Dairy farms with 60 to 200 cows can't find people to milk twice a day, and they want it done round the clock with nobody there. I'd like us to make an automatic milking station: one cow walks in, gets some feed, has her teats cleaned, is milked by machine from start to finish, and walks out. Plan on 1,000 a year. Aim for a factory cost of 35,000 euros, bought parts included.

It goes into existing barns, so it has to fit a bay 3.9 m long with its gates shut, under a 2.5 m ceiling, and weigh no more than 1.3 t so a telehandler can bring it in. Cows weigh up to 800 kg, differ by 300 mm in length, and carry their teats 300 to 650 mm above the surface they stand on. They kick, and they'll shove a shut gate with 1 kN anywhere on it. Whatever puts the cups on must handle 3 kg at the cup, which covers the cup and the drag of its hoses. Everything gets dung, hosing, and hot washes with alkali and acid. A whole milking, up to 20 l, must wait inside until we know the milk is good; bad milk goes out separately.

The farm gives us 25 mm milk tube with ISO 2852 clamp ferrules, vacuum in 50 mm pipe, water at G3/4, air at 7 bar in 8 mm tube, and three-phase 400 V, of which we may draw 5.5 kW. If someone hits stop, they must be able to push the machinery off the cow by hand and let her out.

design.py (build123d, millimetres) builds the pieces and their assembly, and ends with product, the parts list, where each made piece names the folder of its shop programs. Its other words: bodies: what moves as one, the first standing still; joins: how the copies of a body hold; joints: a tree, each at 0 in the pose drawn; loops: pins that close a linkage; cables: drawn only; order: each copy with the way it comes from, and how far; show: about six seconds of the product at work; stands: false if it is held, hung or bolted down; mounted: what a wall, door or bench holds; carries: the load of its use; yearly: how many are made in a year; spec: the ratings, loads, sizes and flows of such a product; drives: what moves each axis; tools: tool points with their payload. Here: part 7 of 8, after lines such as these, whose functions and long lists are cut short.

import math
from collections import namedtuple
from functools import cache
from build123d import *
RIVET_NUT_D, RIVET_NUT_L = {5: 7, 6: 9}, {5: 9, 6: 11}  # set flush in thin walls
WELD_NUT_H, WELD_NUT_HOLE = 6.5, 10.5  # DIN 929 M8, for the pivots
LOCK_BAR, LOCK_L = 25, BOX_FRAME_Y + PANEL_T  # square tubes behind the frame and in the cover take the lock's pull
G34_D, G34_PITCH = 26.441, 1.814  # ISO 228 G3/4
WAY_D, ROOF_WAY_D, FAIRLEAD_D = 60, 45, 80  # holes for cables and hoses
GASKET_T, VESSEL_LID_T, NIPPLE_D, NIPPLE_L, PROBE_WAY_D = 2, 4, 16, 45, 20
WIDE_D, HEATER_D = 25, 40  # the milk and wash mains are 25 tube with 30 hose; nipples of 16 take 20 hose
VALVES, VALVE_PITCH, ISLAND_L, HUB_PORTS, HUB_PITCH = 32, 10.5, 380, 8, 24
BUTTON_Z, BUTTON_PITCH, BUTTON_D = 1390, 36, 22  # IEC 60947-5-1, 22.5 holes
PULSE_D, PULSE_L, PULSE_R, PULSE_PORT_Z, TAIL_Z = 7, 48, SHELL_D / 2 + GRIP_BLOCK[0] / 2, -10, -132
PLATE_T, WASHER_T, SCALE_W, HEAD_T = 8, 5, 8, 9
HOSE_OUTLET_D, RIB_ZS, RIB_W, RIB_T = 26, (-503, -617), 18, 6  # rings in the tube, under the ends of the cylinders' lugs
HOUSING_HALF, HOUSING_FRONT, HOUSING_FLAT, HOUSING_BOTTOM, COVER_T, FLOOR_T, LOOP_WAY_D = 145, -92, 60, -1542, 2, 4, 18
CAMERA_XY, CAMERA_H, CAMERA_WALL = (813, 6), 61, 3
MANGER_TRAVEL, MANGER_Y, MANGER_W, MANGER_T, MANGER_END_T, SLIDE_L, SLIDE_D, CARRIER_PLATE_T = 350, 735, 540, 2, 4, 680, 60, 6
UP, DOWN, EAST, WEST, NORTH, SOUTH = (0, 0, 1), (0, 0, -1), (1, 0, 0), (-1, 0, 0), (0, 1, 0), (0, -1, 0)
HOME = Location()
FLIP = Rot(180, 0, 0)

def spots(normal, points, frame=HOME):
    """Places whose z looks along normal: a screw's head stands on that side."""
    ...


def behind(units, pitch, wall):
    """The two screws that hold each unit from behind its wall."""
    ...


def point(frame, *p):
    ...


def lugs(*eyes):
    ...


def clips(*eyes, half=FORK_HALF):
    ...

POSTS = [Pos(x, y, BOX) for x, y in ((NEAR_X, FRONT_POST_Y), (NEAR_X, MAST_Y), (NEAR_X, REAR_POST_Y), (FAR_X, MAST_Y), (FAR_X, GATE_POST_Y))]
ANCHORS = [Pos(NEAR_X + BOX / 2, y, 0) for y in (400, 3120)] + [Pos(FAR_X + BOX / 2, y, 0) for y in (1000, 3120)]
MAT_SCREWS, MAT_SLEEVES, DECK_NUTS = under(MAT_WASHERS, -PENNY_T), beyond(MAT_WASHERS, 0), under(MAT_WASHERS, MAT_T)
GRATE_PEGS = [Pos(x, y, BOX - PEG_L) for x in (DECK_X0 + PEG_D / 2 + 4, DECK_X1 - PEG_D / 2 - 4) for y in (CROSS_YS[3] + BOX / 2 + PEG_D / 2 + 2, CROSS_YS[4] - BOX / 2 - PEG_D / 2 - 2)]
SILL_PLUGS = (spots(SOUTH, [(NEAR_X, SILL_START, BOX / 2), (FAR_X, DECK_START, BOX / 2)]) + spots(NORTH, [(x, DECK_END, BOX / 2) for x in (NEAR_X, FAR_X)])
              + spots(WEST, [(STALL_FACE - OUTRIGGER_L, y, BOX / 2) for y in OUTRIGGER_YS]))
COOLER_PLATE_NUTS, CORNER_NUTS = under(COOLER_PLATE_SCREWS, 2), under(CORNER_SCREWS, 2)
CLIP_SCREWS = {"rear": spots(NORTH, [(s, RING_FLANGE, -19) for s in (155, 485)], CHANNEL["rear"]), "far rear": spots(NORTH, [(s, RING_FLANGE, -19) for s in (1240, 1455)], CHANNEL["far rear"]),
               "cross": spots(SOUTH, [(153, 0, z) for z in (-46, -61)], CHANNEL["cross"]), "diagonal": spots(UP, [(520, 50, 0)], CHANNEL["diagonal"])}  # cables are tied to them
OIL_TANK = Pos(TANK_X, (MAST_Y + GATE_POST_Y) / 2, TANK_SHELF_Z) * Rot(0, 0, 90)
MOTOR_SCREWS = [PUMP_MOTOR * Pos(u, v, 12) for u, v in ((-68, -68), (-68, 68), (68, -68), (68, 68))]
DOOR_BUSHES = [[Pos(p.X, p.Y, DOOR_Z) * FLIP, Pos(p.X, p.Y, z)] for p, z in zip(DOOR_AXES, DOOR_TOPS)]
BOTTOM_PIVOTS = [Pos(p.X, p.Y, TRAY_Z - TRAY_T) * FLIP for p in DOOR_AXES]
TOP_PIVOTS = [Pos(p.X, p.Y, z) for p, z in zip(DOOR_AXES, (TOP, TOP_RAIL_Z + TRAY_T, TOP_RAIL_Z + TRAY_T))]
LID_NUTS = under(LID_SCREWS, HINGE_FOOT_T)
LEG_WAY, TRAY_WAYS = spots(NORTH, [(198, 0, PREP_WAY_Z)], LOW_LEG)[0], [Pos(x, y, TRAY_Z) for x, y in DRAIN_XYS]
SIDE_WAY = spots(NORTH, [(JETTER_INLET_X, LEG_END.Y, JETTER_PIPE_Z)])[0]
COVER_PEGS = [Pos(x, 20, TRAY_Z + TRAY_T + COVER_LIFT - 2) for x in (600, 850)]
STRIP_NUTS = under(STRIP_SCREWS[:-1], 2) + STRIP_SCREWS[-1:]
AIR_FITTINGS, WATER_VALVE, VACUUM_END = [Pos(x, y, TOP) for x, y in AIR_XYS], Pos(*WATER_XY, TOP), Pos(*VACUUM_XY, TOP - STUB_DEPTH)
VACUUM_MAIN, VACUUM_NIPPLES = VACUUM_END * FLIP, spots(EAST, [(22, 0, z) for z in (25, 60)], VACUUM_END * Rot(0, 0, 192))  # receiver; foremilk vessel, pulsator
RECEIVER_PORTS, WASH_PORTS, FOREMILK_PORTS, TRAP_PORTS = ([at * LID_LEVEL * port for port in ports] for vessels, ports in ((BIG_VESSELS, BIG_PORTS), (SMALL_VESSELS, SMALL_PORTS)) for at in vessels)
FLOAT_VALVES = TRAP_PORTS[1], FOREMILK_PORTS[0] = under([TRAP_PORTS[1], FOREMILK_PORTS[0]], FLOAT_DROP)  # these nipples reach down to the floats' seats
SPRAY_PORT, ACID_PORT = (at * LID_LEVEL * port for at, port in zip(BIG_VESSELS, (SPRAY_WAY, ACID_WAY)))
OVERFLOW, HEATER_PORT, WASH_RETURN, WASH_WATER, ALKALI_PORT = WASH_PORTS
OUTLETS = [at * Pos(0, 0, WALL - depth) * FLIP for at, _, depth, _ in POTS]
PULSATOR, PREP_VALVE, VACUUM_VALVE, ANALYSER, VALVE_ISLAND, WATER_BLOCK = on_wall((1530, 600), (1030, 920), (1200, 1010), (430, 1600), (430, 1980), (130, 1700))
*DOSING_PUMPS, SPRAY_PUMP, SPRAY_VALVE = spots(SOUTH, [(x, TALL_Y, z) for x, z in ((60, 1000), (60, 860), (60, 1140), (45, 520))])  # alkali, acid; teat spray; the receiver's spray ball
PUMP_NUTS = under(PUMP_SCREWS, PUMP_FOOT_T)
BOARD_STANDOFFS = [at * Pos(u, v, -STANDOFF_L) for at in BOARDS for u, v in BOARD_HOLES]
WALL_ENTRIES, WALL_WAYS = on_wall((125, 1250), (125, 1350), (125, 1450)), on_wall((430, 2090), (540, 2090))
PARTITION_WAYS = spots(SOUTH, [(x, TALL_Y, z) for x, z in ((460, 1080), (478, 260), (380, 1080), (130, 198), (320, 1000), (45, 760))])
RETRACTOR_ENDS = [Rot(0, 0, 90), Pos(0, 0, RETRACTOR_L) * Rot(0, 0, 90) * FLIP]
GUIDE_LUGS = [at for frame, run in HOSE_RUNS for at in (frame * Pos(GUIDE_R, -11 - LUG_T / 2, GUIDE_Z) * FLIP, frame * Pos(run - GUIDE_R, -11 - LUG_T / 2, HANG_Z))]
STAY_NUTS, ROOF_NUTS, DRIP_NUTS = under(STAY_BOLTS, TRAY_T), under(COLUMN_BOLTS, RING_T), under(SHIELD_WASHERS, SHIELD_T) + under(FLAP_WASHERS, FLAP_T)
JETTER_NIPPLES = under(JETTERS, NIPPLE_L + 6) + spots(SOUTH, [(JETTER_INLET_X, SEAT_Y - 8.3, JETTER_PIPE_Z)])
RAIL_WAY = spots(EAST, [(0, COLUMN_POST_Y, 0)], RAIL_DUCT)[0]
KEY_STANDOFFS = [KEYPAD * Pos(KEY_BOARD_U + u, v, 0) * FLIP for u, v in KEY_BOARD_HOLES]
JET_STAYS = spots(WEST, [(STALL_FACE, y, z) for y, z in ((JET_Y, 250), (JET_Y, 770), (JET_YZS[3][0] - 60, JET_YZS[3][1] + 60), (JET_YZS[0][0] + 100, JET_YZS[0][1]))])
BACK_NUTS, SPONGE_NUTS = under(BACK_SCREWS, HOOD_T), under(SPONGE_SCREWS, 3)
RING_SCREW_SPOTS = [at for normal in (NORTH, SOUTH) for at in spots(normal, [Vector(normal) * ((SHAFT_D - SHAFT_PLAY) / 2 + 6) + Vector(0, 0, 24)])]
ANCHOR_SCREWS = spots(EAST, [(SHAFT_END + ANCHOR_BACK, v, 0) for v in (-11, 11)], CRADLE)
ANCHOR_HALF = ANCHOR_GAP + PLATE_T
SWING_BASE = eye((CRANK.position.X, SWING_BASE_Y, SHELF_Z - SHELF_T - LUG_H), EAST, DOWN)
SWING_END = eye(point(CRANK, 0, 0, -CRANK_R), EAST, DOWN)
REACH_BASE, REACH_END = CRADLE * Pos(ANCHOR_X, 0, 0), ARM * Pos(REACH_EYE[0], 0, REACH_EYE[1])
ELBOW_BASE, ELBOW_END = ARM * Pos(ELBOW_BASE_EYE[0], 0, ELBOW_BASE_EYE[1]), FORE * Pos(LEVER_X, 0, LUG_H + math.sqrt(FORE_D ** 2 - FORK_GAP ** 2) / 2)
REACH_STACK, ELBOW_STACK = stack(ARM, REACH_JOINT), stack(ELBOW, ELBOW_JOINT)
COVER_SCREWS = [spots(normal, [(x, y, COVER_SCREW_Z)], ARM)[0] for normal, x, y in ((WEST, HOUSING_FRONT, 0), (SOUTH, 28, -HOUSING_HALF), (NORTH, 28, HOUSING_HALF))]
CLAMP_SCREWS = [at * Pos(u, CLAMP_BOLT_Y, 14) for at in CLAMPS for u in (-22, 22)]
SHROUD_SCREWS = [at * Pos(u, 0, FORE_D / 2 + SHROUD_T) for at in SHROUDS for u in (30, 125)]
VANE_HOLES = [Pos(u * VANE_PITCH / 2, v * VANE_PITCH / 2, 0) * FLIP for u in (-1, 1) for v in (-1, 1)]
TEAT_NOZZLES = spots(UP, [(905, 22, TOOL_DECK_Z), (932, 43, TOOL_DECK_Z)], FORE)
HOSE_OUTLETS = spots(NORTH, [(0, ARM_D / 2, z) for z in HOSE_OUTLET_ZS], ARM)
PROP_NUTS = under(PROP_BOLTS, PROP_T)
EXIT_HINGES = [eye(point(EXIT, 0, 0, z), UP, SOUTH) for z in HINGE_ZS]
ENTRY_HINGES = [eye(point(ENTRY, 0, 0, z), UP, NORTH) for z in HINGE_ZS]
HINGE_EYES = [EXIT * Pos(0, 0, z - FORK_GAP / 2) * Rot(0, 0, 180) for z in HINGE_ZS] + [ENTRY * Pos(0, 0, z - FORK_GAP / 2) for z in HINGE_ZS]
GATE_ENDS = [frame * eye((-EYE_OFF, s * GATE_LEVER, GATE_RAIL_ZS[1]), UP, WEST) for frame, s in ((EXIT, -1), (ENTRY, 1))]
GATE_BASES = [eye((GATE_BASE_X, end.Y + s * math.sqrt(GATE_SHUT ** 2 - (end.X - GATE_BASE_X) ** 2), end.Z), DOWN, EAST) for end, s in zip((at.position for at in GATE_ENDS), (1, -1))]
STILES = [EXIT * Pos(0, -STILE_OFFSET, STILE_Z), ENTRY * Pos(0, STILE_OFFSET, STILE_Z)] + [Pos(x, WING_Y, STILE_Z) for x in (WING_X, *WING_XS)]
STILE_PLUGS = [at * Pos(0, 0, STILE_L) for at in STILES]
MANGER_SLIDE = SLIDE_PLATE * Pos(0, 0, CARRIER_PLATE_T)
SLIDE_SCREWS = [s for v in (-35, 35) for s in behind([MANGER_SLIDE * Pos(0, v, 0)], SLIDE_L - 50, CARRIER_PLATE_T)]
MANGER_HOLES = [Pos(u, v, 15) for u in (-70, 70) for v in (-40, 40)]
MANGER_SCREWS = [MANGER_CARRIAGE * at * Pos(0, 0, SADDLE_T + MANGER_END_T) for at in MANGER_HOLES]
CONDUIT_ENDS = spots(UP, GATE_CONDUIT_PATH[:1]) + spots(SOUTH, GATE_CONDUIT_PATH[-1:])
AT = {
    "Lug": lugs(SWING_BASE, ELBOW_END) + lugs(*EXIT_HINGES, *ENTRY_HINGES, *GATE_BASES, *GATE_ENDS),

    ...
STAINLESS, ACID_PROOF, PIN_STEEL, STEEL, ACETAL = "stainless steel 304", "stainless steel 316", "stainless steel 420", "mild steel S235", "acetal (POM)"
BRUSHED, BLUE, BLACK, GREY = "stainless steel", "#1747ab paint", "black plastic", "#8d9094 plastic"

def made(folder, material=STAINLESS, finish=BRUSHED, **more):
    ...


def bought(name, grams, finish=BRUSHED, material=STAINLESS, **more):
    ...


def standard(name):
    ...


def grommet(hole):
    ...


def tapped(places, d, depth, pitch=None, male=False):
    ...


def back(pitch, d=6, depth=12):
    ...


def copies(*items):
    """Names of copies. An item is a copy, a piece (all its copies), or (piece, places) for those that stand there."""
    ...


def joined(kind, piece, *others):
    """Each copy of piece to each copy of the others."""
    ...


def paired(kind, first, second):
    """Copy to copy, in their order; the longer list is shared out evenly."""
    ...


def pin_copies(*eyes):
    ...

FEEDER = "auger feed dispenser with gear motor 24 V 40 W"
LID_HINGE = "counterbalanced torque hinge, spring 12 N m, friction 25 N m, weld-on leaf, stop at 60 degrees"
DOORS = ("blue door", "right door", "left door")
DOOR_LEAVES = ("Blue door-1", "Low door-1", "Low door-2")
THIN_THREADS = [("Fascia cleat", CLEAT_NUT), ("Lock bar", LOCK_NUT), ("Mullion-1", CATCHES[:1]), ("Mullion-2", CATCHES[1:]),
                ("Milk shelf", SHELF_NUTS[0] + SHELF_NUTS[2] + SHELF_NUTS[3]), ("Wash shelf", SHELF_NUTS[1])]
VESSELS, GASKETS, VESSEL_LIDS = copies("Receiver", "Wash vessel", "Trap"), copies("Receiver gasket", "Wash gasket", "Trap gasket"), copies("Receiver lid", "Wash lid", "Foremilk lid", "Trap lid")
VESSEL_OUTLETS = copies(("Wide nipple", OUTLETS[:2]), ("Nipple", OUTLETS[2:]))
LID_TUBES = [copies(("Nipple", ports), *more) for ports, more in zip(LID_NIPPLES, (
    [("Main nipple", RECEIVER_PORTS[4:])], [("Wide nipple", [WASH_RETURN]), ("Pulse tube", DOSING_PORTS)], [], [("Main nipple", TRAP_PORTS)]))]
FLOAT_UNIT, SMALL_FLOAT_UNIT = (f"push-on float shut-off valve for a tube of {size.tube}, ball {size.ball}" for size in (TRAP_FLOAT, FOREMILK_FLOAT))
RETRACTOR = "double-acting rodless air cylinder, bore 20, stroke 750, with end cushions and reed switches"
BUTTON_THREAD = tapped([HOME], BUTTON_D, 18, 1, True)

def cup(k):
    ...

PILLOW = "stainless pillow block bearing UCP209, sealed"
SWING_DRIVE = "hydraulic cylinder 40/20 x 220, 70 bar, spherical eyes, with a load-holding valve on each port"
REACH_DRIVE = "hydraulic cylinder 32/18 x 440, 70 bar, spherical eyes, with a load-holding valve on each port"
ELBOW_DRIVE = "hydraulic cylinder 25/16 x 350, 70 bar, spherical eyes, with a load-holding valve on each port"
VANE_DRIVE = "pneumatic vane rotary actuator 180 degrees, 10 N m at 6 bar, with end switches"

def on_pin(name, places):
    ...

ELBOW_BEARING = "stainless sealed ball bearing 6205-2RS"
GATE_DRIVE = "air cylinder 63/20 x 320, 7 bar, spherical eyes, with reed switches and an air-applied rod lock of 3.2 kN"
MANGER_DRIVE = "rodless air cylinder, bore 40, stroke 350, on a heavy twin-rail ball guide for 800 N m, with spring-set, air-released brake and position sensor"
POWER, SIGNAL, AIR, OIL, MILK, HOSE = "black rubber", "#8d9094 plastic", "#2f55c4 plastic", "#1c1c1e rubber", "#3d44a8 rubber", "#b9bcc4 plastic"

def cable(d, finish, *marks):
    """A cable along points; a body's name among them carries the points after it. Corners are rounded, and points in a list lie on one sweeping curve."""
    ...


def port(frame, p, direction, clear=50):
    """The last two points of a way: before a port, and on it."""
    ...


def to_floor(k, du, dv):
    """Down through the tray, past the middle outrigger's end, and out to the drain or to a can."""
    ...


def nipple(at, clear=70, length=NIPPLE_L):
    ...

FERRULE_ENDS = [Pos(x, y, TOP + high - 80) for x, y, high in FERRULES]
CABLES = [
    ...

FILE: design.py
    cable(30, HOSE, point(FERRULE_ENDS[2], 0, 0, 0), point(FERRULE_ENDS[2], 0, 0, -200), (200, 260, 1750), (200, 500, 1200), *nipple(WASH_RETURN, 120)),
    cable(9, HOSE, *port(DOSING_PUMPS[0], (45, -10, 50), EAST, 60)[::-1], (200, 370, 1020), *port(ALKALI_PORT, (0, 0, PULSE_L), UP, 60)),
    cable(9, HOSE, *port(DOSING_PUMPS[1], (45, -10, 50), EAST, 32)[::-1], (137, 560, 975), (200, 395, 990), *port(ACID_PORT, (0, 0, PULSE_L), UP, 40)),

    *[cable(9, HOSE, *port(at, (-45, -20, 50), WEST, 30)[::-1], (-15, 600 - 12 * k, 780), (-15, 560 - 12 * k, 400), (60, 405 - 11 * k, 345), *to_floor(1, *lane))
      for k, (at, lane) in enumerate(((DOSING_PUMPS[1], (-21, 2)), (DOSING_PUMPS[0], (-19, -9)), (SPRAY_PUMP, (-11, -18))))],  # from the cans
    cable(20, HOSE, *nipple(OVERFLOW, 90)[::-1], (400, 270, 1040), (380, 270, 560), *to_floor(1, 5, 10)),
    # Air comes in at one bulkhead fitting; loops close the spare ones
    cable(8, AIR, *port(AIR_FITTINGS[4], (0, 0, -12), DOWN, 60)[::-1], (500, 190, 2080), *port(VALVE_ISLAND, (ISLAND_L / 2, 25, 15), EAST, 60)),
    cable(8, AIR, point(AIR_FITTINGS[6], 0, 0, 24), [(10, 215, 2218), (0, 290, 2205), (45, 365, 2216)], point(AIR_FITTINGS[7], 0, 0, 24)),
    *[cable(8, AIR, *port(a, (0, 0, 24), UP, 14)[::-1], *port(b, (0, 0, 24), UP, 14)) for a, b in zip(AIR_FITTINGS[:4:2], AIR_FITTINGS[1:4:2])],
]


product = {
    "name": "Automatic milking station",
    "yearly": 1000,
    "pieces": {
        "Lug": made("lug"),
        "Clevis pin": made("clevis_pin", PIN_STEEL),
        "Clip": standard("DIN6799 12"),
        "Rivet nut M5": bought("flush blind rivet nut M5", 1.5, threads=tapped([HOME], 5, RIVET_NUT_L[5])),
        "Rivet nut M6": bought("flush blind rivet nut M6", 3, threads=tapped([HOME], 6, RIVET_NUT_L[6])),
        "Near sill": made("near_sill"),
        "Far sill": made("far_sill"),
        "Cross sill": made("cross_sill"),
        "Joist": made("joist"),
        "Peg": made("peg"),
        "Sill plug": bought("ribbed plug for tube 80 x 80 x 3", 35, GREY, "LDPE"),
        "Outrigger": made("outrigger"),
        "Boss": made("boss"),
        "Bearer": made("bearer"),
        "Post": made("post"),
        "Post cap": made("post_cap"),
        "Mast cap": made("mast_cap"),
        "Mast cheek": made("mast_cheek"),
        "Mast face": made("mast_face"),
        "Front beam": made("front_beam"),
        "Rear beam": made("rear_beam"),
        "Front rail": made("front_rail"),
        "Rear rail": made("rear_rail"),
        "Rail duct": made("rail_duct"),
        "Front bar": made("front_bar"),
        "Rear bar": made("rear_bar"),
        "Kerb": made("kerb"),
        "Far rail": made("far_rail"),
        "Column post": made("column_post"),
        "Anchor tab": made("anchor_tab"),
        "Deck plate": made("deck_plate"),
        "Deck mat": made("deck_mat", "rubber NR", "black rubber"),
        "Penny washer": bought("penny washer ISO 7093 M6", 3),
        "Mat sleeve": bought("spacer sleeve 6.4 x 10 x 10", 4),
        "Button screw M6x20": standard("ISO7380 M6x20"),
        "Dung grate": made("dung_grate"),
        "Tank shelf": made("tank_shelf"),
        "Feed bridge": made("feed_bridge"),
        "Hopper wall": made("hopper_wall"),
        "Feed pipe": made("feed_pipe"),
        "Feed chute": bought("smooth rubber feed hose 85 x 3, cut to 560", 550, "#8d9094 rubber", "rubber EPDM"),
        "Hose clip": bought("worm-drive hose clip DIN 3017, 80 to 100", 35),
        "Feed dispenser": bought(FEEDER, 3800, GREY, "PP", threads=back(130)),
        "Feed auger": bought(FEEDER, 700),
        "Cap screw M6x20": standard("ISO4762 M6x20"),
        "Button screw M6x10": standard("ISO7380 M6x10"),
        "Tag reader": bought("ISO 11785 ear tag reader 24 V 5 W", 1500, BLACK, "PP", threads=back(240)),
        "Cross member": made("cross_member", STEEL, BLUE),
        "Far rear fascia": made("far_rear_fascia", STEEL, BLUE),
        "Rear fascia": made("rear_fascia", STEEL, BLUE),
        "Chamfer fascia": made("chamfer_fascia", STEEL, BLUE),
        "Nose fascia": made("nose_fascia", STEEL, BLUE),
        "Diagonal member": made("diagonal_member", STEEL, BLUE),
        "Front fascia": made("front_fascia", STEEL, BLUE),
        "Cabinet fascia": made("cabinet_fascia", STEEL, BLUE),
        "End fascia": made("end_fascia", STEEL, BLUE),
        "Far front fascia": made("far_front_fascia", STEEL, BLUE),
        "Cable duct": made("cable_duct", "steel DC01", BLUE),
        "Rear shelf": made("rear_shelf", STEEL, BLUE),
        "Front shelf": made("front_shelf", STEEL, BLUE),
        "Bolt M10x16": standard("ISO4017 M10x16"),
        "Bolt M6x10": standard("ISO4017 M6x10"),
        "Corner plate": made("corner_plate"),
        "Cooler plate": made("cooler_plate"),
        "Button screw M5x8": standard("ISO7380 M5x8"),
        "Oil cooler": bought("oil cooler with fan 24 V 10 W", 2200, BLACK, "aluminium 6061-T6", threads=back(220)),
        "Bottle bracket": made("bottle_bracket"),
        "Bolt M8x20": standard("ISO4017 M8x20"),
        "Nut M8": standard("ISO4032 M8"),
        "Accumulator": bought("bladder accumulator 4 l 210 bar", 12000, BLUE, STEEL, threads=back(70)),
        "Cap screw M6x12": standard("ISO4762 M6x12"),
        "Oil tank": bought("hydraulic tank unit 20 l with gear pump 8 l/min at 70 bar, filter, relief valve, level and temperature switch", 28000, threads=back(300) + tapped([OIL_TANK.inverse() * at * Pos(0, 0, -12) for at in MOTOR_SCREWS], 8, 14)),
        "Cap screw M8x25": standard("ISO4762 M8x25"),
        "Pump motor": bought("three-phase pump motor 400 V 1.1 kW with bell housing", 14000, BLUE, "aluminium A380"),
        "Valve block": bought("valve block, 3 proportional valves 24 V 0.8 A, open to tank at rest, with reducing valves, accumulator charging valve, dump valve and pressure sensor", 7300, "aluminium", "aluminium 6061-T6", threads=back(130)),
        "Cap screw M6x16": standard("ISO4762 M6x16"),
        "Base tray": made("base_tray"),
        "Corner post": made("corner_post"),
        "Strip plate": made("strip_plate"),
        "Hinge rail": made("hinge_rail"),
        "Button screw M5x12": standard("ISO7380 M5x12"),
        "End panel": made("end_panel"),
        "Tall wall": made("tall_wall"),
        "Partition": made("partition"),
        "Top plate": made("top_plate"),
        "Wall grommet": grommet(WAY_D),
        "Roof grommet": grommet(ROOF_WAY_D),
        "Roof entry": bought("push-in membrane cable entry 45, 6 cables, IP65", 10, "black rubber", "rubber EPDM"),
        "Wall entry": bought("push-in membrane cable entry 60, 8 cables, IP65", 18, "black rubber", "rubber EPDM"),
        "Fascia cleat": made("fascia_cleat"),
        "Low wall": made("low_wall"),
        "Low side": made("low_side"),
        "Fairlead": bought("snap-in hose fairlead 80", 40, BLACK, ACETAL),
        "Retractor stay": made("retractor_stay"),
        "Mullion": made("mullion"),
        "Top rail": made("top_rail"),
        "Blue door": made("blue_door", "steel DC01", BLUE),
        "Low door": made("low_door", "stainless steel 430"),
        "Door bush": bought("clip-in flanged polymer bush 6 x 10", 1, BLACK, ACETAL),
        "Weld nut": bought("hexagon weld nut DIN 929 M8", 6, threads=tapped([Pos(0, 0, WELD_NUT_H)], 8, WELD_NUT_H + 0.9)),
        "Pivot screw": bought("hexagon pivot screw M8 with 6 pin", 12, threads=tapped([HOME], 8, 9, male=True)),
        "Door catch": bought("pot magnet 25 on a stem, M6 stud", 60, threads=tapped([HOME], 6, 6, male=True)),
        "Lid": made("lid"),
        "Hinge base": bought(LID_HINGE, 350),
        "Hinge leaf": bought(LID_HINGE, 550),
        "Ferrule": bought("weld ferrule ISO 2852 DN25, long", 100, material=ACID_PROOF),
        "Vacuum stub": made("vacuum_stub"),
        "Vacuum cap": made("vacuum_cap"),
        "Vacuum sleeve": bought("vacuum pipe sleeve 50", 50, "#1747ab rubber", "rubber EPDM"),
        "Water valve": bought("water inlet check valve G3/4, M20x1 tail", 300, "brass", "brass CW617N", threads=tapped([Pos(0, 0, 72)], G34_D, 16, G34_PITCH) + tapped([HOME], 20, 25, 1, True)),
        "Air fitting": bought("push-in bulkhead fitting 8, M12x1", 20, threads=tapped([HOME], 12, 12, 1, True)),
        "Fitting nut": bought("bulkhead lock nut M12x1", 5, threads=tapped([FLIP], 12, 5, 1)),
        "Valve nut": bought("bulkhead lock nut M20x1", 15, "brass", "brass CW617N", threads=tapped([FLIP], 20, 7, 1)),
        "Receiver": made("receiver", ACID_PROOF),
        "Wash vessel": made("wash_vessel", ACID_PROOF),
        "Receiver gasket": made("receiver_gasket", "silicone", "#3a62c8 rubber"),
        "Wash gasket": made("wash_gasket", "silicone", "#3a62c8 rubber"),
        "Receiver lid": made("receiver_lid", ACID_PROOF),
        "Wash lid": made("wash_lid", ACID_PROOF),
        "Wash heater": bought("immersion heater 400 V 3 kW, M40x1.5, with thermostat 85 C and cut-out", 900, material=ACID_PROOF, threads=tapped([HOME], HEATER_D, 16, 1.5, True)),
        "Heater nut": bought("lock nut M40x1.5", 50, material=ACID_PROOF, threads=tapped([FLIP], HEATER_D, 8, 1.5)),
        "Trap": made("trap", ACID_PROOF),
        "Trap gasket": made("trap_gasket", "silicone", "#3a62c8 rubber"),
        "Trap lid": made("trap_lid", ACID_PROOF),
        "Foremilk lid": made("foremilk_lid", ACID_PROOF),
        "Nipple": made("nipple", ACID_PROOF),
        "Wide nipple": made("wide_nipple", ACID_PROOF),
        "Main nipple": made("main_nipple", ACID_PROOF),
        "Float cage": bought(FLOAT_UNIT, 32, "white plastic", "TPE"),
        "Float ball": bought(FLOAT_UNIT, 20, "white plastic", "PP"),
        "Foremilk cage": bought(SMALL_FLOAT_UNIT, 20, "white plastic", "TPE"),
        "Foremilk ball": bought(SMALL_FLOAT_UNIT, 10, "white plastic", "PP"),
        "Inlet bend": bought("weld elbow 90 degrees for tube 16 x 1.5, R 24", 23, material=ACID_PROOF),
        "Spray ball": bought("weld-on spray ball 28, 12 l/min at 1 bar", 45, material=ACID_PROOF),
        "Washer M6": standard("ISO7089 M6"),
        "Probe grommet": grommet(PROBE_WAY_D),
        "Level probe": bought("push-in level and temperature probe 24 V 1 W, 280 long", 195, material=ACID_PROOF),
        "Wash probe": bought("push-in level and temperature probe 24 V 1 W, 240 long", 180, material=ACID_PROOF),
        "Drain valve": bought("push-on duckbill drain valve 16", 12, "#3a62c8 rubber", "silicone"),
        "Milk shelf": made("milk_shelf"),
        "Wash shelf": made("wash_shelf"),
        "Milk meter": bought("infrared quarter milk meter 24 V 3 W, with blood and conductivity, CAN", 600, "#16356e plastic", "PPSU", threads=back(40)),
        "Shut off valve": bought("venting milk shut-off valve 24 V 4 W with CAN vacuum sensor", 350, GREY, "PPSU", threads=back(40)),
        "Bus hub": bought("CAN and 24 V distribution box, 8 ports M12, IP67", 300, BLACK, "PA6-GF30", threads=back(40)),
        "Pulsator": bought("pulsator block, 4 channels 24 V 4 W", 1400, BLACK, "PP", threads=back(200)),
        "Milk pump": bought("centrifugal milk pump 400 V 0.75 kW with non-return valve, purge port and air-worked drain valve", 14000),
        "Wash pump": bought("air-driven diaphragm pump 40 l/min, two outlets", 2000, GREY, "PP"),
        "Wash valve": bought("air-opened, spring-shut seat valve DN20 for 90 C, on a foot", 700, GREY, "PPSU"),
        "Spray valve": bought("air-opened, spring-shut block-and-bleed valve DN15 with CAN seat sensors", 800, GREY, "PPSU", threads=back(40)),
        "Vacuum valve": bought("air-opened, spring-shut venting vacuum valve DN32 with CAN vacuum sensor", 1100, GREY, "PP", threads=back(40)),
        "Water block": bought("water manifold, 4 solenoid valves 24 V 5 W, the second with a flow regulator of 1.2 l/min", 700, BLACK, "PPS-GF40", threads=back(40)),
        "Analyser": bought("progesterone analyser 24 V 40 W with strip cartridge", 14000, "white plastic", "ABS", threads=back(200)),
        "Valve island": bought("air valve island with regulator, 32 valves 24 V 1 W, CAN", 3000, GREY, "aluminium 6061-T6", threads=back(200)),
        "Diverter": bought("air-worked block-and-bleed milk diversion valve with CAN seat sensors", 6500, threads=back(200)),
        "Milk filter": bought("in-line milk filter DN25", 2500, threads=back(40)),
        "Dosing pump": bought("peristaltic detergent pump 24 V 10 W", 700, GREY, "PP", threads=back(40)),
        "Spray pump": bought("diaphragm teat spray pump 24 V 18 W, 1.5 l/min at 3 bar, with anti-drip valve", 650, BLACK, "PP", threads=back(40)),
        "Nut M6": standard("ISO4032 M6"),
        "Earth stud": standard("STUD M6x12"),
        "Roof stud": standard("STUD M6x12"),
        "Duct stud": standard("STUD M6x12"),
        "Box shell": made("box_shell"),
        "Box floor": made("box_floor"),
        "Box roof": made("box_roof"),
        "Box frame": made("box_frame"),
        "Lock bar": made("lock_bar"),
        "Box seal": bought("self-adhesive hollow D seal 15 x 12, sponge EPDM, 0.05 N/mm at 4 mm", 150, "black foam", "foam"),
        "Cover lock": bought("captive cabinet screw lock M6, square drive 8", 40, threads=tapped([Pos(0, 0, -LOCK_L)], 6, 10, male=True)),
        "Box cover": made("box_cover"),
        "Cover rib": made("cover_rib"),
        "Din rail": bought("top-hat rail EN 60715 35 x 7.5", 120, "zinc steel", STEEL),
        "Main switch": bought("lockable rotary main switch 400 V 16 A, 3 poles, IP65", 280, "#d8261c plastic", "PA6-GF30 V0", threads=back(56, 5, 10)),
        "Contactor": bought("contactor 400 V 12 A, 4 poles of 25 A resistive, with mirror contact, coil 24 V 2 W", 350, GREY, "PA6-GF30 V0"),
        "Motor breaker": bought("motor protection breaker 400 V 8 to 12 A", 300, GREY, "PA6-GF30 V0"),
        "Motor starter": bought("motor starter 400 V with overload trip 1.8 to 2.8 A, coil 24 V 2 W", 420, GREY, "PA6-GF30 V0"),
        "Feed relay": bought("DC motor relay 24 V 10 A with overload trip set to 3.3 A, coil 24 V 1 W", 150, GREY, "PA6 V0"),
        "Terminal block": bought("fused terminal block with earth terminals, 16 ways", 220, GREY, "PA6 V0"),
        "Power supply": bought("power supply 400 V to 24 V 20 A", 1300, "aluminium", "aluminium 5052-H32"),
        "Safety relay": bought("two-channel safety relay 24 V 6 A with manual reset", 200, "yellow plastic", "PA6 V0"),
        "Network switch": bought("Ethernet switch 24 V 3 W, 5 ports", 250, BLACK, "PC V0"),
        "Computer": bought("fanless station and vision computer 24 V 35 W, Ethernet and CAN", 2600, BLACK, "aluminium 6063-T6", threads=back(200)),
        "IO board": made("io_board", "FR4", "green"),
        "Standoff": standard("STANDOFF M3x8"),
        "Cap screw M3x6": standard("ISO4762 M3x6"),
        "Column hood": made("column_hood"),
        "Column cheek": made("column_cheek"),
        "Column apron": made("column_apron"),
        "Mid shelf": made("mid_shelf"),
        "Column roof": made("column_roof"),
        "Column back": made("column_back"),
        "Screen bracket": made("screen_bracket"),
        "Screen": bought("touch screen computer 24 V 20 W, Ethernet", 2400, "#b4bfd2 plastic", "glass", threads=back(100, 4, 10)),
        "Cap screw M4x10": standard("ISO4762 M4x10"),
        "Bezel": made("bezel", "acrylic", BLACK),
        "Button plate": made("button_plate"),
        "Stop button": bought("emergency stop button 22, two break contacts 24 V 6 A", 60, "#d8261c plastic", "PA6", threads=BUTTON_THREAD),
        "Push button": bought("lit push button 22, 24 V", 35, GREY, "PA6", threads=BUTTON_THREAD),
        "Blanking plug": bought("blanking plug 22, IP66", 8, GREY, "PA6", threads=BUTTON_THREAD),
        "Button nut": bought("ring nut M22x1", 3, BLACK, "PA6", threads=tapped([FLIP], BUTTON_D, 6, 1)),
        "Retractor": bought(RETRACTOR, 1500, "aluminium", "aluminium 6063-T6", threads=tapped(behind(RETRACTOR_ENDS, 24, 0), 5, 12)),
        "Carriage": bought(RETRACTOR, 170, "aluminium", "aluminium 6063-T6", threads=tapped(spots(WEST, [(-25, 0, 0)]), 8, 16)),
        "Cap screw M5x12": standard("ISO4762 M5x12"),
        "Roller pin": bought("hexagon-head shoulder screw 10 x 32, M8", 35, threads=tapped([HOME], 8, 13, male=True)),
        "Hose roller": made("hose_roller", ACETAL, "white plastic"),
        "Hose comb": made("hose_comb"),
        "Comb grommet": bought("oval push-in rubber grommet 44 x 22", 2, "black rubber", "rubber EPDM"),
        "Guide lug": made("guide_lug"),
        "Guide roller": made("guide_roller", ACETAL, "white plastic"),
        "Seat shelf": made("seat_shelf"),
        "Seat bar": made("seat_bar", ACETAL, BLACK),
        "Bolt M6x12": standard("ISO4017 M6x12"),
        "Drip tray": made("drip_tray"),
        "Jetter": bought("push-on wash jetter cup for a liner head of 58, jet 3", 45, "black rubber", "silicone"),
        "Prep jetter": bought("push-on wash jetter cup for a head of 65, jet 1.5", 35, "black rubber", "silicone"),
        "Jetter pipe": made("jetter_pipe", ACID_PROOF),
        "Jetter cap": made("jetter_cap", ACID_PROOF),
        "Splash shield": made("splash_shield", "ABS", BLACK),
        "Button screw M6x16": standard("ISO7380 M6x16"),
        "Splash flap": made("splash_flap", "rubber EPDM", "black rubber"),
        "Flap sleeve": bought("spacer sleeve 6.2 x 8 x 4", 0.6),
        "Shield wire": made("shield_wire"),
        "Prep stud": made("prep_stud"),
        "Prep pin": bought("hexagon-head shoulder screw 10 x 45, M8", 45, threads=tapped([HOME], 8, 13, male=True)),
        "Prep roller": made("prep_roller", ACETAL, BLACK),
        "Guard loop": made("guard_loop"),
        "Guard bar": made("guard_bar"),
        "Guard stay": made("guard_stay"),
        "Guard switch": bought("rope-pull stop switch 24 V on its bracket, two break contacts", 150, "#d8261c plastic", "PA6", threads=back(24, 5, 9)),
        "Prep lug": made("prep_lug"),
        "Prep ledge": made("prep_ledge"),
        "Prep seat": made("prep_seat", ACETAL, BLACK),
        "Seat sleeve": bought("knurled compression limiter 6.2 x 8 x 20", 3),
        "Spray nozzle": bought("spray nozzle M6 with hose tail", 3, GREY, ACETAL, threads=tapped([HOME], 6, 6, male=True)),
        "Thin nut M6": standard("ISO4035 M6"),
        "Cup shell": made("cup_shell", ACID_PROOF),
        "Cup block": made("cup_block", "stainless steel 430"),
        "Pulse tube": made("pulse_tube", ACID_PROOF),
        "Cup base": made("cup_base", ACID_PROOF),
        "Liner": made("liner", "rubber NBR", "black rubber"),
        "Milk nipple": made("milk_nipple", ACID_PROOF),
        "Hose end": bought("moulded end of a milk hose, 13 socket", 8, "black rubber", "rubber NBR"),
        "Crimp ring": bought("crimp ring for a hose of 22", 4),
        "Cup foot": made("cup_foot", "rubber NBR", "black rubber"),
        "Prep head": made("prep_head", "rubber NBR", "black rubber"),
        "Prep shell": made("prep_shell", "PPSU", "clear"),
        "Prep sleeve": made("prep_sleeve", "PPSU", "clear"),
        "Prep base": made("prep_base", "PPSU", "#d9d6c8 plastic"),
        "Prep band": made("prep_band"),
        "Prep block": made("prep_block", "stainless steel 430"),
        "Keypad box": made("keypad_box"),
        "Keypad back": made("keypad_back"),
        "Keypad seal": made("keypad_seal", "rubber EPDM", "black rubber"),
        "Cable gland": bought("cable gland M12x1.5, 3 to 6.5, IP68", 4, GREY, "PA6", threads=tapped([HOME], 12, 8, 1.5, True)),
        "Gland nut": bought("gland lock nut M12x1.5", 1, GREY, "PA6", threads=tapped([FLIP], 12, 4, 1.5)),
        "Keypad face": made("keypad_face", "PC", "#25282c plastic"),
        "Key mat": made("key_mat", "silicone", "black rubber"),
        "Key board": made("key_board", "FR4", "green"),
        "Keypad spacer": made("keypad_spacer"),
        "Cap screw M5x50": standard("ISO4762 M5x50"),
        "Nut M5": standard("ISO4032 M5"),
        "Pipe stay": made("pipe_stay"),
        "Jet pipe": made("jet_pipe"),
        "Jet nozzle": bought("push-on fan jet nozzle for tube 12", 10, "black rubber", "rubber EPDM"),
        "Sponge pipe": made("sponge_pipe"),
        "Sponge nozzle": bought("push-on fan jet nozzle for tube 8", 6, "black rubber", "rubber EPDM"),
        "Sponge arm": made("sponge_arm"),
        "Sponge": bought("camera cleaning sponge 100", 25, "#e6dcb4 foam", "foam"),
        "Bearing plate": made("bearing_plate"),
        "Carrier stem": made("carrier_stem"),
        "Carrier arm": made("carrier_arm"),
        "Portal": made("portal"),
        "Carrier sleeve": made("carrier_sleeve"),
        "Bolt M8x50": standard("ISO4017 M8x50"),
        "Pillow block": bought(PILLOW, 1750),
        "Pillow ring": bought(PILLOW, 450, threads=tapped(RING_SCREW_SPOTS, 6, 6)),
        "Set screw M6x6": standard("ISO4026 M6x6"),
        "Shaft sleeve": made("shaft_sleeve"),
        "Washer M12": standard("ISO7089 M12"),
        "Bolt M12x35": standard("ISO4017 M12x35"),
        "Swing shaft": made("swing_shaft"),
        "Key": bought("parallel key DIN 6885 A 14 x 9 x 100", 96),
        "Crank hub": made("crank_hub"),
        "Crank cheek": made("crank_cheek"),
        "Set screw M8x16": standard("ISO4026 M8x16"),
        "Hub ear": made("hub_ear"),
        "Anchor back": made("anchor_back"),
        "Anchor sleeve": made("anchor_sleeve"),
        "Anchor cheek": made("anchor_cheek"),
        "Anchor pin": made("anchor_pin", PIN_STEEL),
        "Swing scale": bought("magnetic ring 45 for an absolute angle sensor", 220, BLACK),
        "Reach scale": bought("magnetic ring 90 for an absolute angle sensor", 120, BLACK),
        "Elbow scale": bought("magnetic ring 64 for an absolute angle sensor", 90, BLACK),
        "Read head": bought("absolute encoder read head, 17 bits, CANopen in and out, switchable terminator, 24 V 1 W, IP67", 25, BLACK, "aluminium 6061-T6", threads=back(24, 4, HEAD_T - 1)),
        "Cap screw M4x20": standard("ISO4762 M4x20"),
        "Cap screw M4x14": standard("ISO4762 M4x14"),
        "Reach hub": made("reach_hub"),
        "Reach outer ring": bought("sealed ball bearing 6207-2RS", 200),
        "Reach inner ring": bought("sealed ball bearing 6207-2RS", 90),
        "Reach tube": made("reach_tube"),
        "Reach centring ring": made("reach_centring_ring"),
        "Reach spacer": made("reach_spacer"),
        "Reach pin": made("reach_pin"),
        "Reach flange": made("reach_flange"),
        "Reach washer": made("reach_washer"),
        "Elbow hub": made("elbow_hub"),
        "Elbow outer ring": bought(ELBOW_BEARING, 88),
        "Elbow inner ring": bought(ELBOW_BEARING, 42),
        "Elbow seal": bought("shaft seal DIN 3760 A 32 x 52 x 7", 12, "black rubber", "rubber NBR"),
        "Elbow tube": made("elbow_tube"),
        "Elbow centring ring": made("elbow_centring_ring"),
        "Elbow spacer": made("elbow_spacer"),
        "Elbow pin": made("elbow_pin"),
        "Elbow flange": made("elbow_flange"),
        "Elbow washer": made("elbow_washer"),
        "Bolt M10x20": standard("ISO4017 M10x20"),
        "Arm tube": made("arm_tube"),
        "Arm rib": made("arm_rib"),
        "Head plate": made("head_plate"),
        "Head cheek": made("head_cheek"),
        "Arm lug": made("arm_lug"),
        "Elbow roof": made("elbow_roof"),
        "Elbow cheek": made("elbow_cheek"),
        "Elbow floor": made("elbow_floor"),
        "Cover lug": made("cover_lug"),
        "Loop grommet": grommet(LOOP_WAY_D),
        "Hose sleeve": bought("crimp sleeve for a hose of 10", 25, "zinc steel", STEEL),
        "Outlet grommet": grommet(HOSE_OUTLET_D),
        "Elbow cover": made("elbow_cover"),
        "Sensor cover": made("sensor_cover", "PA6-GF30", BLACK),
        "Button screw M5x35": standard("ISO7380 M5x35"),
        "Button screw M5x20": standard("ISO7380 M5x20"),
        "Forearm yoke": made("forearm_yoke"),
        "Elbow stub": made("elbow_stub"),
        "Conduit": made("conduit"),
        "Forearm tube": made("forearm_tube"),
        "Forearm spigot": made("forearm_spigot"),
        "Cross pin": bought("spring pin ISO 8752 8 x 55", 13),
        "Elbow clamp": made("clamp_half", "aluminium 6063-T6", "aluminium"),
        "Tool clamp": made("clamp_half", "aluminium 6063-T6", "black anodised aluminium"),
        "Cap screw M6x25": standard("ISO4762 M6x25"),
        "Tool tube": made("tool_tube"),
        "Tool shroud": made("tool_shroud", "PA6-GF30", BLACK),
        "Tool guard": made("tool_guard"),
        "Tool root plate": made("tool_root_plate"),
        "Wrist plate": made("wrist_plate"),
        "Tool deck": made("tool_deck"),
        "Vane case": bought(VANE_DRIVE, 650, BLACK, "aluminium A380", threads=tapped(VANE_HOLES, 5, 10)),
        "Vane shaft": bought(VANE_DRIVE, 150),
        "Wrist journal": made("wrist_journal"),
        "Wrist bush": bought("flanged polymer plain bearing 30 x 34 x 26, 80 MPa", 8, GREY, "PA6-GF30"),
        "Gripper": made("gripper", "aluminium 6061-T6", "black anodised aluminium"),
        "Set screw M6x12": standard("ISO4026 M6x12"),
        "Gripper magnet": bought("electric bar holding magnet 45 x 20 x 25, potted, 24 V 6 W, 270 N", 155, "nickel", STEEL),
        "Button screw M4x35": standard("ISO7380 M4x35"),
        "Gripper ledge": made("gripper_ledge"),
        "Button screw M4x8": standard("ISO7380 M4x8"),
        "Camera": bought("time-of-flight 3D camera 24 V 8 W, Ethernet, IP67", 350, BLACK, "aluminium A380", threads=back(50, 4, 10) + tapped([Pos(u, 0, CAMERA_H) for u in (-25, 25)], 4, 10)),
        "Camera hood": made("camera_hood", "PA6-GF30", BLACK),
        "Camera pane": bought("toughened glass window 74 x 60 x 4, anti-reflection coated for 850 nm", 44, "clear", "glass"),
        "Button screw M4x10": standard("ISO7380 M4x10"),
        "Arm prop": made("arm_prop"),
        "Swing barrel": bought(SWING_DRIVE, 3000),
        "Swing rod": bought(SWING_DRIVE, 1200, "chrome"),
        "Reach barrel": bought(REACH_DRIVE, 4000),
        "Reach rod": bought(REACH_DRIVE, 1400, "chrome"),
        "Elbow barrel": bought(ELBOW_DRIVE, 3200),
        "Elbow rod": bought(ELBOW_DRIVE, 1200, "chrome"),
        "Stile": made("stile"),
        "Stile plug": bought("ribbed plug for tube 50 x 50 x 2", 14, GREY, "LDPE"),
        "Rail plug": bought("ribbed plug for tube 48 x 3", 10, GREY, "LDPE"),
        "Gate rail": made("gate_rail"),
        "Corner upright": made("corner_upright"),
        "End upright": made("end_upright"),
        "Gate rung": made("gate_rung"),
        "Gate side rail": made("gate_side_rail"),
        "Gate brace": made("gate_brace"),
        "Entry rail": made("entry_rail"),
        "Entry top rail": made("entry_top_rail"),
        "Inner wing rail": made("inner_wing_rail"),
        "Outer wing rail": made("outer_wing_rail"),
        "Hinge eye": made("hinge_eye"),
        "Hinge bush": made("hinge_bush", ACETAL, "white plastic"),
        "Gate pad": made("gate_pad"),
        "Gate barrel": bought(GATE_DRIVE, 3400, "aluminium", "aluminium 6063-T6"),
        "Gate rod": bought(GATE_DRIVE, 2200, "chrome"),
        "Slide plate": made("slide_plate"),
        "Gate conduit": made("gate_conduit"),
        "Conduit stay": made("conduit_stay"),
        "Manger slide": bought(MANGER_DRIVE, 7500, "aluminium", "aluminium 6063-T6", threads=tapped([MANGER_SLIDE.inverse() * at * Pos(0, 0, -CARRIER_PLATE_T) for at in SLIDE_SCREWS], 8, 18)),
        "Manger carriage": bought(MANGER_DRIVE, 1600, "aluminium", "aluminium 6063-T6", threads=tapped(MANGER_HOLES, 8, 14)),
        "Manger trough": made("manger_trough"),
        "Manger lip": made("manger_lip"),
        "Manger end": made("manger_end"),
        "Manger saddle": made("manger_saddle"),
    },
    "bodies": {
        "frame": ["Near sill-1"],
        "auger": ["Feed auger-1"],
        **{door: copies(leaf, ("Door bush", bushes)) for door, leaf, bushes in zip(DOORS, DOOR_LEAVES, DOOR_BUSHES)},
        "lid": copies("Lid", "Hinge leaf"),
        **{f"carriage {k}": copies(f"Carriage-{k}", f"Roller pin-{k}") for k in (1, 2, 3, 4)}, **{f"roller {k}": [f"Hose roller-{k}"] for k in (1, 2, 3, 4)},
        **{f"guide {k}": [name] for k, name in enumerate(copies("Guide roller"), 1)},
        "carriage 5": ["Carriage-5", "Prep pin-1"], "roller 5": ["Prep roller-1"], "prep guide 1": ["Prep roller-2"], "prep guide 2": ["Prep roller-3"],
        "prep cup": copies("Prep head", "Prep shell", "Prep sleeve", "Prep base", "Prep band", "Prep block", "Pulse tube-5"),
        "float": ["Float ball-1"], "foremilk float": ["Foremilk ball-1"],
        **{f"cup {k}": cup(k) for k in (2, 3, 4)},
        "cradle": copies("Swing shaft", "Pillow ring", "Set screw M6x6", "Shaft sleeve", "Key", "Crank hub", "Crank cheek", "Set screw M8x16", "Hub ear", "Anchor back", "Anchor sleeve", "Anchor cheek", "Anchor pin", "Swing scale", "Reach scale", "Reach hub",
                         "Reach outer ring", ("Cap screw M8x25", ANCHOR_SCREWS), ("Clip", clips(REACH_BASE, half=ANCHOR_HALF))) + pin_copies(SWING_END),
        "upper arm": copies("Arm tube", "Arm rib", ("Outlet grommet", HOSE_OUTLETS), "Head plate", "Head cheek", "Arm lug", "Elbow roof", "Elbow cheek", "Elbow floor", "Cover lug", "Loop grommet", "Hose sleeve", "Elbow cover", "Sensor cover", "Button screw M5x35", "Read head-2", "Read head-3",
                            "Cap screw M4x14", ("Button screw M5x8", COVER_SCREWS)) + on_pin("Reach", REACH_STACK) + on_pin("Elbow", ELBOW_STACK) + pin_copies(REACH_END, ELBOW_BASE),
        "forearm": copies("Elbow hub", "Elbow outer ring", "Elbow seal", "Elbow scale", "Forearm yoke", "Elbow stub", "Conduit", "Forearm tube", "Forearm spigot", "Cross pin", "Elbow clamp", "Tool clamp", ("Cap screw M6x25", CLAMP_SCREWS), "Tool tube", "Tool shroud",
                          "Tool guard", "Tool root plate", "Wrist plate", "Tool deck", "Vane case", "Wrist journal", "Button screw M5x20", "Camera", "Camera hood", "Camera pane", "Button screw M4x10", ("Spray nozzle", TEAT_NOZZLES),
                          ("Thin nut M6", TEAT_NOZZLES), ("Button screw M5x8", SHROUD_SCREWS), ("Lug", lugs(ELBOW_END))) + pin_copies(ELBOW_END),
        "gripper": copies("Vane shaft", "Gripper", "Wrist bush", "Set screw M6x12", "Gripper magnet", "Button screw M4x35", "Gripper ledge", "Button screw M4x8") + cup(1),  # the magnet lets the cup go on the teat and in its seat
        **{f"{name.lower()} {part}": [f"{name} {part}-1"] for name in ("Swing", "Reach", "Elbow") for part in ("barrel", "rod")},
        "exit gate": copies("Stile-1", "Stile plug-1", "Rail plug", "Gate rail", "Corner upright", "End upright", "Gate rung", "Gate side rail", "Gate brace", "Slide plate", "Gate conduit", "Conduit stay", "Manger slide", ("Bolt M8x20", SLIDE_SCREWS),
                            ("Outlet grommet", CONDUIT_ENDS), ("Hinge eye", HINGE_EYES[:2]), ("Hinge bush", HINGE_EYES[:2]), ("Lug", lugs(GATE_ENDS[0]))) + pin_copies(GATE_ENDS[0]),
        "entry gate": copies(("Stile", STILES[1:]), ("Stile plug", STILE_PLUGS[1:]), "Entry rail", "Entry top rail", "Inner wing rail", "Outer wing rail",
                             ("Hinge eye", HINGE_EYES[2:]), ("Hinge bush", HINGE_EYES[2:]), ("Lug", lugs(GATE_ENDS[1]))) + pin_copies(GATE_ENDS[1]),
        "manger": copies("Manger carriage", "Manger trough", "Manger lip", "Manger end", "Manger saddle", ("Bolt M8x20", MANGER_SCREWS)),
        **{f"{gate} gate {part}": [f"Gate {part}-{k}"] for k, gate in ((1, "exit"), (2, "entry")) for part in ("barrel", "rod")},
    },
    "joins": [
        *joined("weld", "Cross sill", "Near sill", "Far sill"), *joined("weld", "Joist", "Near sill", "Far sill"), *joined("weld", "Dung grate", ("Peg", GRATE_PEGS)),
        *joined("crimp", "Deck plate", ("Rivet nut M6", DECK_NUTS)), *paired("press", "Mat sleeve", "Deck mat"),
        *joined("press", "Near sill", "Sill plug-1", "Sill plug-3"), *joined("press", "Far sill", "Sill plug-2", "Sill plug-4"),
        *paired("press", ("Sill plug", SILL_PLUGS[4:]), "Outrigger"), *joined("weld", "Outrigger", "Near sill"), *paired("weld", "Boss", ("Outrigger", AT["Outrigger"][::2])), *paired("weld", "Bearer", "Outrigger"),
        *joined("weld", "Near sill", ("Post", POSTS[:3]), ("Anchor tab", ANCHORS[:2]), "Column post", "Kerb"),
        *joined("weld", "Far sill", ("Post", POSTS[3:]), ("Anchor tab", ANCHORS[2:])), *paired("weld", "Post cap", ("Post", POSTS[2:])),
        *joined("weld", "Post-2", "Mast cap", "Mast cheek"), *joined("weld", "Mast cheek", "Mast face", "Mast cap"),
        *[j for piece in ("Front beam", "Front rail", "Front bar") for j in joined("weld", piece, "Post-1", "Post-2")],
        *[j for piece in ("Rear beam", "Rear rail", "Rear bar") for j in joined("weld", piece, "Post-2", "Post-3")],
        *joined("weld", "Far rail", "Post-4", "Post-5"), *joined("weld", "Tank shelf", "Post-4", "Post-5"), *joined("weld", "Column post", "Rear beam", "Rear rail"),
        *joined("weld", "Deck plate", "Cross sill-1", "Cross sill-2", "Cross sill-3", "Cross sill-4"), *joined("rests", "Dung grate", "Cross sill-4", "Cross sill-5"),
        *joined("weld", "Feed bridge", "Post-1", "Hopper wall"), *joined("weld", "Hopper wall-2", "Hopper wall-1", "Feed pipe"), *joined("press", "Feed chute", "Feed dispenser"), *joined("clamp", "Hose clip", "Feed chute"),
        *joined("weld", "Cross member", "Far rear fascia", "Diagonal member", "Far front fascia"), *joined("weld", "Rear fascia", "Far rear fascia", "Chamfer fascia"),
        *joined("weld", "Nose fascia", "Chamfer fascia", "Diagonal member"), *joined("weld", "Front fascia", "Diagonal member"), *joined("weld", "End fascia", "Far front fascia", "Cabinet fascia"),
        *joined("weld", "Cable duct", "End fascia", "Cross member"), *joined("crimp", "Cross member", ("Rivet nut M5", CORNER_NUTS)), *joined("crimp", "Far rear fascia", ("Rivet nut M5", COOLER_PLATE_NUTS)),
        *[j for piece, screws in zip(("Rear fascia", "Far rear fascia", "Cross member", "Diagonal member"), CLIP_SCREWS.values()) for j in joined("crimp", piece, ("Rivet nut M5", screws))],
        *joined("weld", "Rear shelf", "Rear fascia", "Chamfer fascia", "Nose fascia"), *joined("weld", "Front shelf", "Nose fascia", "Diagonal member"),
        *joined("weld", "Base tray", "Corner post", "End panel", "Tall wall", "Partition", "Low wall", "Low side", "Mullion"),
        *joined("weld", "Tall wall", "Corner post", "Partition", "Top plate", "Low wall", "Wash shelf", "Box shell", "Box floor", "Box roof"),
        *joined("weld", "Partition", "Top plate", "Fascia cleat", "Milk shelf", "Wash shelf", "Mullion-1"), *joined("weld", "End panel", "Corner post"),
        *joined("weld", "Low wall", "Low side", "Milk shelf"), *joined("weld", "Hinge rail", "Low wall", "Low side", "Partition"),
        *joined("weld", "Top rail", "Mullion"), *joined("weld", "Box shell", "Box floor", "Box roof"), *joined("weld", "Retractor stay", "Low side"),
        *joined("weld", "Box frame", "Box floor", "Box roof", "Box shell"), *joined("weld", "Lock bar", "Box frame", "Box shell"), *joined("weld", "Cover rib", "Box cover"),
        *joined("glue", "Box seal", "Box frame"), *joined("weld", "Box floor", ("Peg", COVER_PEGS)),
        *joined("weld", "Base tray", ("Weld nut", BOTTOM_PIVOTS)), *joined("weld", "Top plate", ("Weld nut", TOP_PIVOTS[:1])), *joined("weld", "Top rail", ("Weld nut", TOP_PIVOTS[1:])),
        *joined("weld", "Vacuum cap", "Vacuum stub", "Main nipple-1"), *joined("weld", "Vacuum stub", ("Nipple", VACUUM_NIPPLES)),
        *joined("weld", "Top plate", "Ferrule", "Vacuum stub"), *joined("press", "Vacuum sleeve", "Vacuum stub"), *joined("weld", "Lid", "Hinge leaf"),
        *[j for leaf, bushes in zip(DOOR_LEAVES, DOOR_BUSHES) for j in joined("press", leaf, ("Door bush", bushes))],

        *[j for pot, outlet, lid, tubes in zip(VESSELS, VESSEL_OUTLETS, VESSEL_LIDS, LID_TUBES) for j in joined("weld", pot, outlet) + joined("weld", lid, *tubes)],
        *joined("press", "Float cage", ("Main nipple", FLOAT_VALVES[:1])), *joined("press", "Foremilk cage", ("Nipple", FLOAT_VALVES[1:])),
        *joined("weld", "Spray ball", ("Nipple", [SPRAY_PORT])), *joined("weld", "Inlet bend", ("Nipple", FOREMILK_PORTS[1:])),
        *joined("snap", "Din rail-1", "Motor breaker", "Contactor-1", "Contactor-2", "Terminal block-1"), *joined("snap", "Din rail-2", "Motor starter", "Contactor-3", "Feed relay"),
        *joined("snap", "Din rail-3", "Power supply", "Safety relay", "Network switch", "Terminal block-2"), *joined("snap", "Din rail-4", "Terminal block-3", "Terminal block-4"),
        *joined("press", "Box shell", ("Standoff", BOARD_STANDOFFS), "Earth stud-1"), *joined("press", "Box cover", "Earth stud-2"), *joined("press", "Box roof", "Roof entry", "Roof stud"),
        *joined("press", "Probe grommet-1", "Receiver lid"), *joined("press", "Probe grommet-2", "Wash lid"), *joined("press", "Level probe", "Probe grommet-1"), *joined("press", "Wash probe", "Probe grommet-2"), *paired("press", "Drain valve", ("Nipple", OUTLETS[2:])),
        *joined("press", "Base tray", ("Wall grommet", TRAY_WAYS)), *joined("snap", "Low side", "Fairlead"), *joined("press", "Low side", ("Wall grommet", [SIDE_WAY])), *joined("crimp", "Hinge rail", ("Rivet nut M5", LID_NUTS)),
        *[j for piece, nuts in THIN_THREADS for j in joined("crimp", piece, ("Rivet nut M6", nuts))],
        *joined("crimp", "Corner post", ("Rivet nut M5", STRIP_NUTS)), *joined("crimp", "Base tray", ("Rivet nut M6", PUMP_NUTS)),
        *joined("press", "Tall wall", "Wall entry", ("Wall grommet", WALL_WAYS)), *joined("press", "Partition", ("Wall grommet", PARTITION_WAYS)),
        *joined("weld", "Column hood", "Column cheek", "Mid shelf", "Column roof", "Screen bracket", "Guard loop"),
        *joined("weld", "Column cheek", "Column apron", "Hose comb", "Seat shelf", "Drip tray"), *joined("weld", "Column cheek-1", "Guard loop"), *joined("weld", "Prep lug", "Seat shelf", "Prep ledge"),
        *joined("weld", "Guard bar", "Guard loop"), *joined("weld", "Guard stay", "Guard bar", "Column cheek-1"),
        *joined("weld", "Seat shelf", "Shield wire", "Prep stud", ("Guide lug", GUIDE_LUGS[1::2])), *joined("weld", "Mid shelf", ("Guide lug", GUIDE_LUGS[::2])),
        *joined("weld", "Jetter pipe", "Jetter cap", ("Nipple", JETTER_NIPPLES)), *joined("weld", "Drip tray", ("Nipple", JETTER_NIPPLES[:-1])),
        *paired("press", "Jetter", ("Nipple", JETTER_NIPPLES[:4])), *joined("press", "Prep jetter", ("Nipple", JETTER_NIPPLES[4:5])),
        *joined("glue", "Bezel", "Column hood"), *paired("press", "Milk nipple", "Liner"), *paired("press", "Hose end", "Milk nipple"), *paired("crimp", "Crimp ring", "Hose end"),
        *paired("weld", "Cup block", "Cup shell"), *paired("weld", "Cup base", "Cup shell"), *[[f"Pulse tube-{k}", f"Cup block-{k}", "weld"] for k in (1, 2, 3, 4)],
        *paired("press", "Liner", "Cup shell"), *paired("press", "Liner", "Cup base"), *paired("press", "Cup foot", "Cup shell"), *paired("press", "Cup foot", "Cup base"),
        *joined("weld", "Prep block", "Prep band"), *joined("glue", "Prep shell", "Prep band", "Prep base"), *joined("glue", "Prep base", "Pulse tube-5"), *joined("press", "Prep shell", "Prep head"),
        *joined("press", "Prep sleeve", "Prep head"), *joined("press", "Prep seat", "Seat sleeve"),
        *joined("crimp", "Column post", ("Rivet nut M6", STAY_NUTS)), *joined("crimp", "Column roof", ("Rivet nut M6", ROOF_NUTS)), *joined("crimp", "Drip tray", ("Rivet nut M6", DRIP_NUTS)),
        *joined("press", "Splash flap", "Flap sleeve"), *joined("press", "Hose comb", "Comb grommet"),
        *joined("press", "Column roof", "Roof grommet"), *joined("weld", "Post-3", ("Pipe stay", JET_STAYS[:2])), *joined("weld", "Rear rail", ("Pipe stay", JET_STAYS[2:3])), *joined("weld", "Near sill", ("Pipe stay", JET_STAYS[3:])),
        *joined("weld", "Jet pipe", "Sponge pipe", "Pipe stay"), *joined("press", "Jet nozzle", "Jet pipe"), *joined("press", "Sponge nozzle", "Sponge pipe"),
        *joined("crimp", "Column back", ("Rivet nut M5", BACK_NUTS)), *joined("crimp", "Rear rail", ("Rivet nut M5", SPONGE_NUTS)), *joined("weld", "Keypad box", "Keypad spacer"),
        *joined("press", "Rear rail", "Duct stud", ("Outlet grommet", [RAIL_WAY])),
        *joined("glue", "Keypad box", "Keypad face", "Key mat"), *joined("glue", "Keypad back", "Keypad seal"), *joined("press", "Keypad box", ("Standoff", KEY_STANDOFFS)), *joined("press", "Sponge", "Sponge arm"),
        *joined("weld", "Carrier stem", "Bearing plate", "Carrier arm", "Portal"), *joined("weld", "Carrier arm", "Bearing plate"), *paired("weld", "Carrier sleeve", "Carrier arm"),
        *joined("weld", "Rear shelf", ("Lug", lugs(SWING_BASE))),
        *joined("crimp", "Front beam", ("Rivet nut M6", PROP_NUTS)),
        *joined("weld", "Hub ear", "Reach hub", "Swing shaft"), *joined("weld", "Crank cheek", "Crank hub"), *joined("weld", "Anchor cheek", "Anchor back", "Anchor sleeve"), *joined("weld", "Anchor back", "Anchor sleeve"),
        *[j for name in ("Reach", "Elbow") for j in joined("weld", f"{name} tube", f"{name} centring ring") + joined("weld", f"{name} pin", f"{name} flange")],
        *joined("press", "Reach hub", "Reach outer ring"), *joined("press", "Elbow hub", "Elbow outer ring", "Elbow seal"),
        *joined("glue", "Swing shaft", "Swing scale"), *joined("glue", "Reach hub", "Reach scale"), *joined("glue", "Elbow hub", "Elbow scale"), *joined("press", "Elbow floor", "Loop grommet"),
        *paired("press", "Hose sleeve", "Loop grommet"), *joined("press", "Arm tube", ("Outlet grommet", HOSE_OUTLETS)),
        *joined("weld", "Arm tube", "Head plate", "Elbow roof", "Arm lug", "Arm rib"), *joined("weld", "Head cheek", "Head plate"), *joined("weld", "Elbow cheek", "Elbow roof", "Elbow floor"), *joined("weld", "Cover lug", "Elbow floor"),
        *joined("weld", "Forearm yoke", "Elbow hub", "Elbow stub", "Conduit"), *joined("weld", "Elbow stub", "Elbow hub"), *joined("weld", "Forearm tube", ("Lug", lugs(ELBOW_END))),
        *joined("clamp", "Elbow clamp", "Elbow stub", "Forearm tube"), *joined("clamp", "Tool clamp", "Forearm tube", "Tool tube"), *paired("press", "Cross pin", "Forearm spigot"),
        *joined("weld", "Tool guard", "Tool tube", "Tool root plate", "Wrist plate", "Tool deck"), *joined("glue", "Camera pane", "Camera hood"),
        *joined("press", "Wrist bush", "Gripper"), *joined("magnet", "Gripper magnet", "Cup block-1"),
        *joined("weld", "Post-4", ("Lug", lugs(*EXIT_HINGES))), *joined("weld", "Post-5", ("Lug", lugs(*ENTRY_HINGES))),
        *joined("weld", "Gate pad-1", "Front beam", ("Lug", lugs(GATE_BASES[0]))), *joined("weld", "Gate pad-2", "Rear beam", ("Lug", lugs(GATE_BASES[1]))), *joined("weld", "Gate brace", "Gate rail", "Gate side rail"),
        *joined("weld", "Stile-1", "Gate rail", "Gate side rail", "Hinge eye-1", "Hinge eye-2"), *joined("weld", "Corner upright", "Gate rail", "Gate rung", "Gate side rail"),
        *joined("weld", "End upright", "Gate rail", "Gate rung"), *joined("weld", "Gate rail-2", ("Lug", lugs(GATE_ENDS[0]))), *joined("weld", "Slide plate", "Gate side rail-1", "Gate side rail-2"),
        *joined("weld", "Stile-2", "Entry rail", "Entry top rail", "Hinge eye-3", "Hinge eye-4"), *joined("weld", "Stile-3", "Entry rail", "Entry top rail", "Inner wing rail", "Outer wing rail"),
        *joined("weld", "Stile-4", "Inner wing rail"), *joined("weld", "Stile-5", "Outer wing rail"), *joined("weld", "Entry top rail", ("Lug", lugs(GATE_ENDS[1]))),
        *paired("press", "Hinge bush", "Hinge eye"), *paired("press", "Stile plug", "Stile"), *paired("press", "Rail plug", "Gate rail"), *joined("weld", "Manger end", "Manger trough", "Manger lip"),
        *joined("weld", "Manger saddle", "Manger end-1"), *joined("weld", "Gate conduit", "Stile-1", "Conduit stay"), *joined("weld", "Conduit stay", "Gate side rail-1", "Gate side rail-2"),
        *joined("press", "Gate conduit", ("Outlet grommet", CONDUIT_ENDS)),
    ],
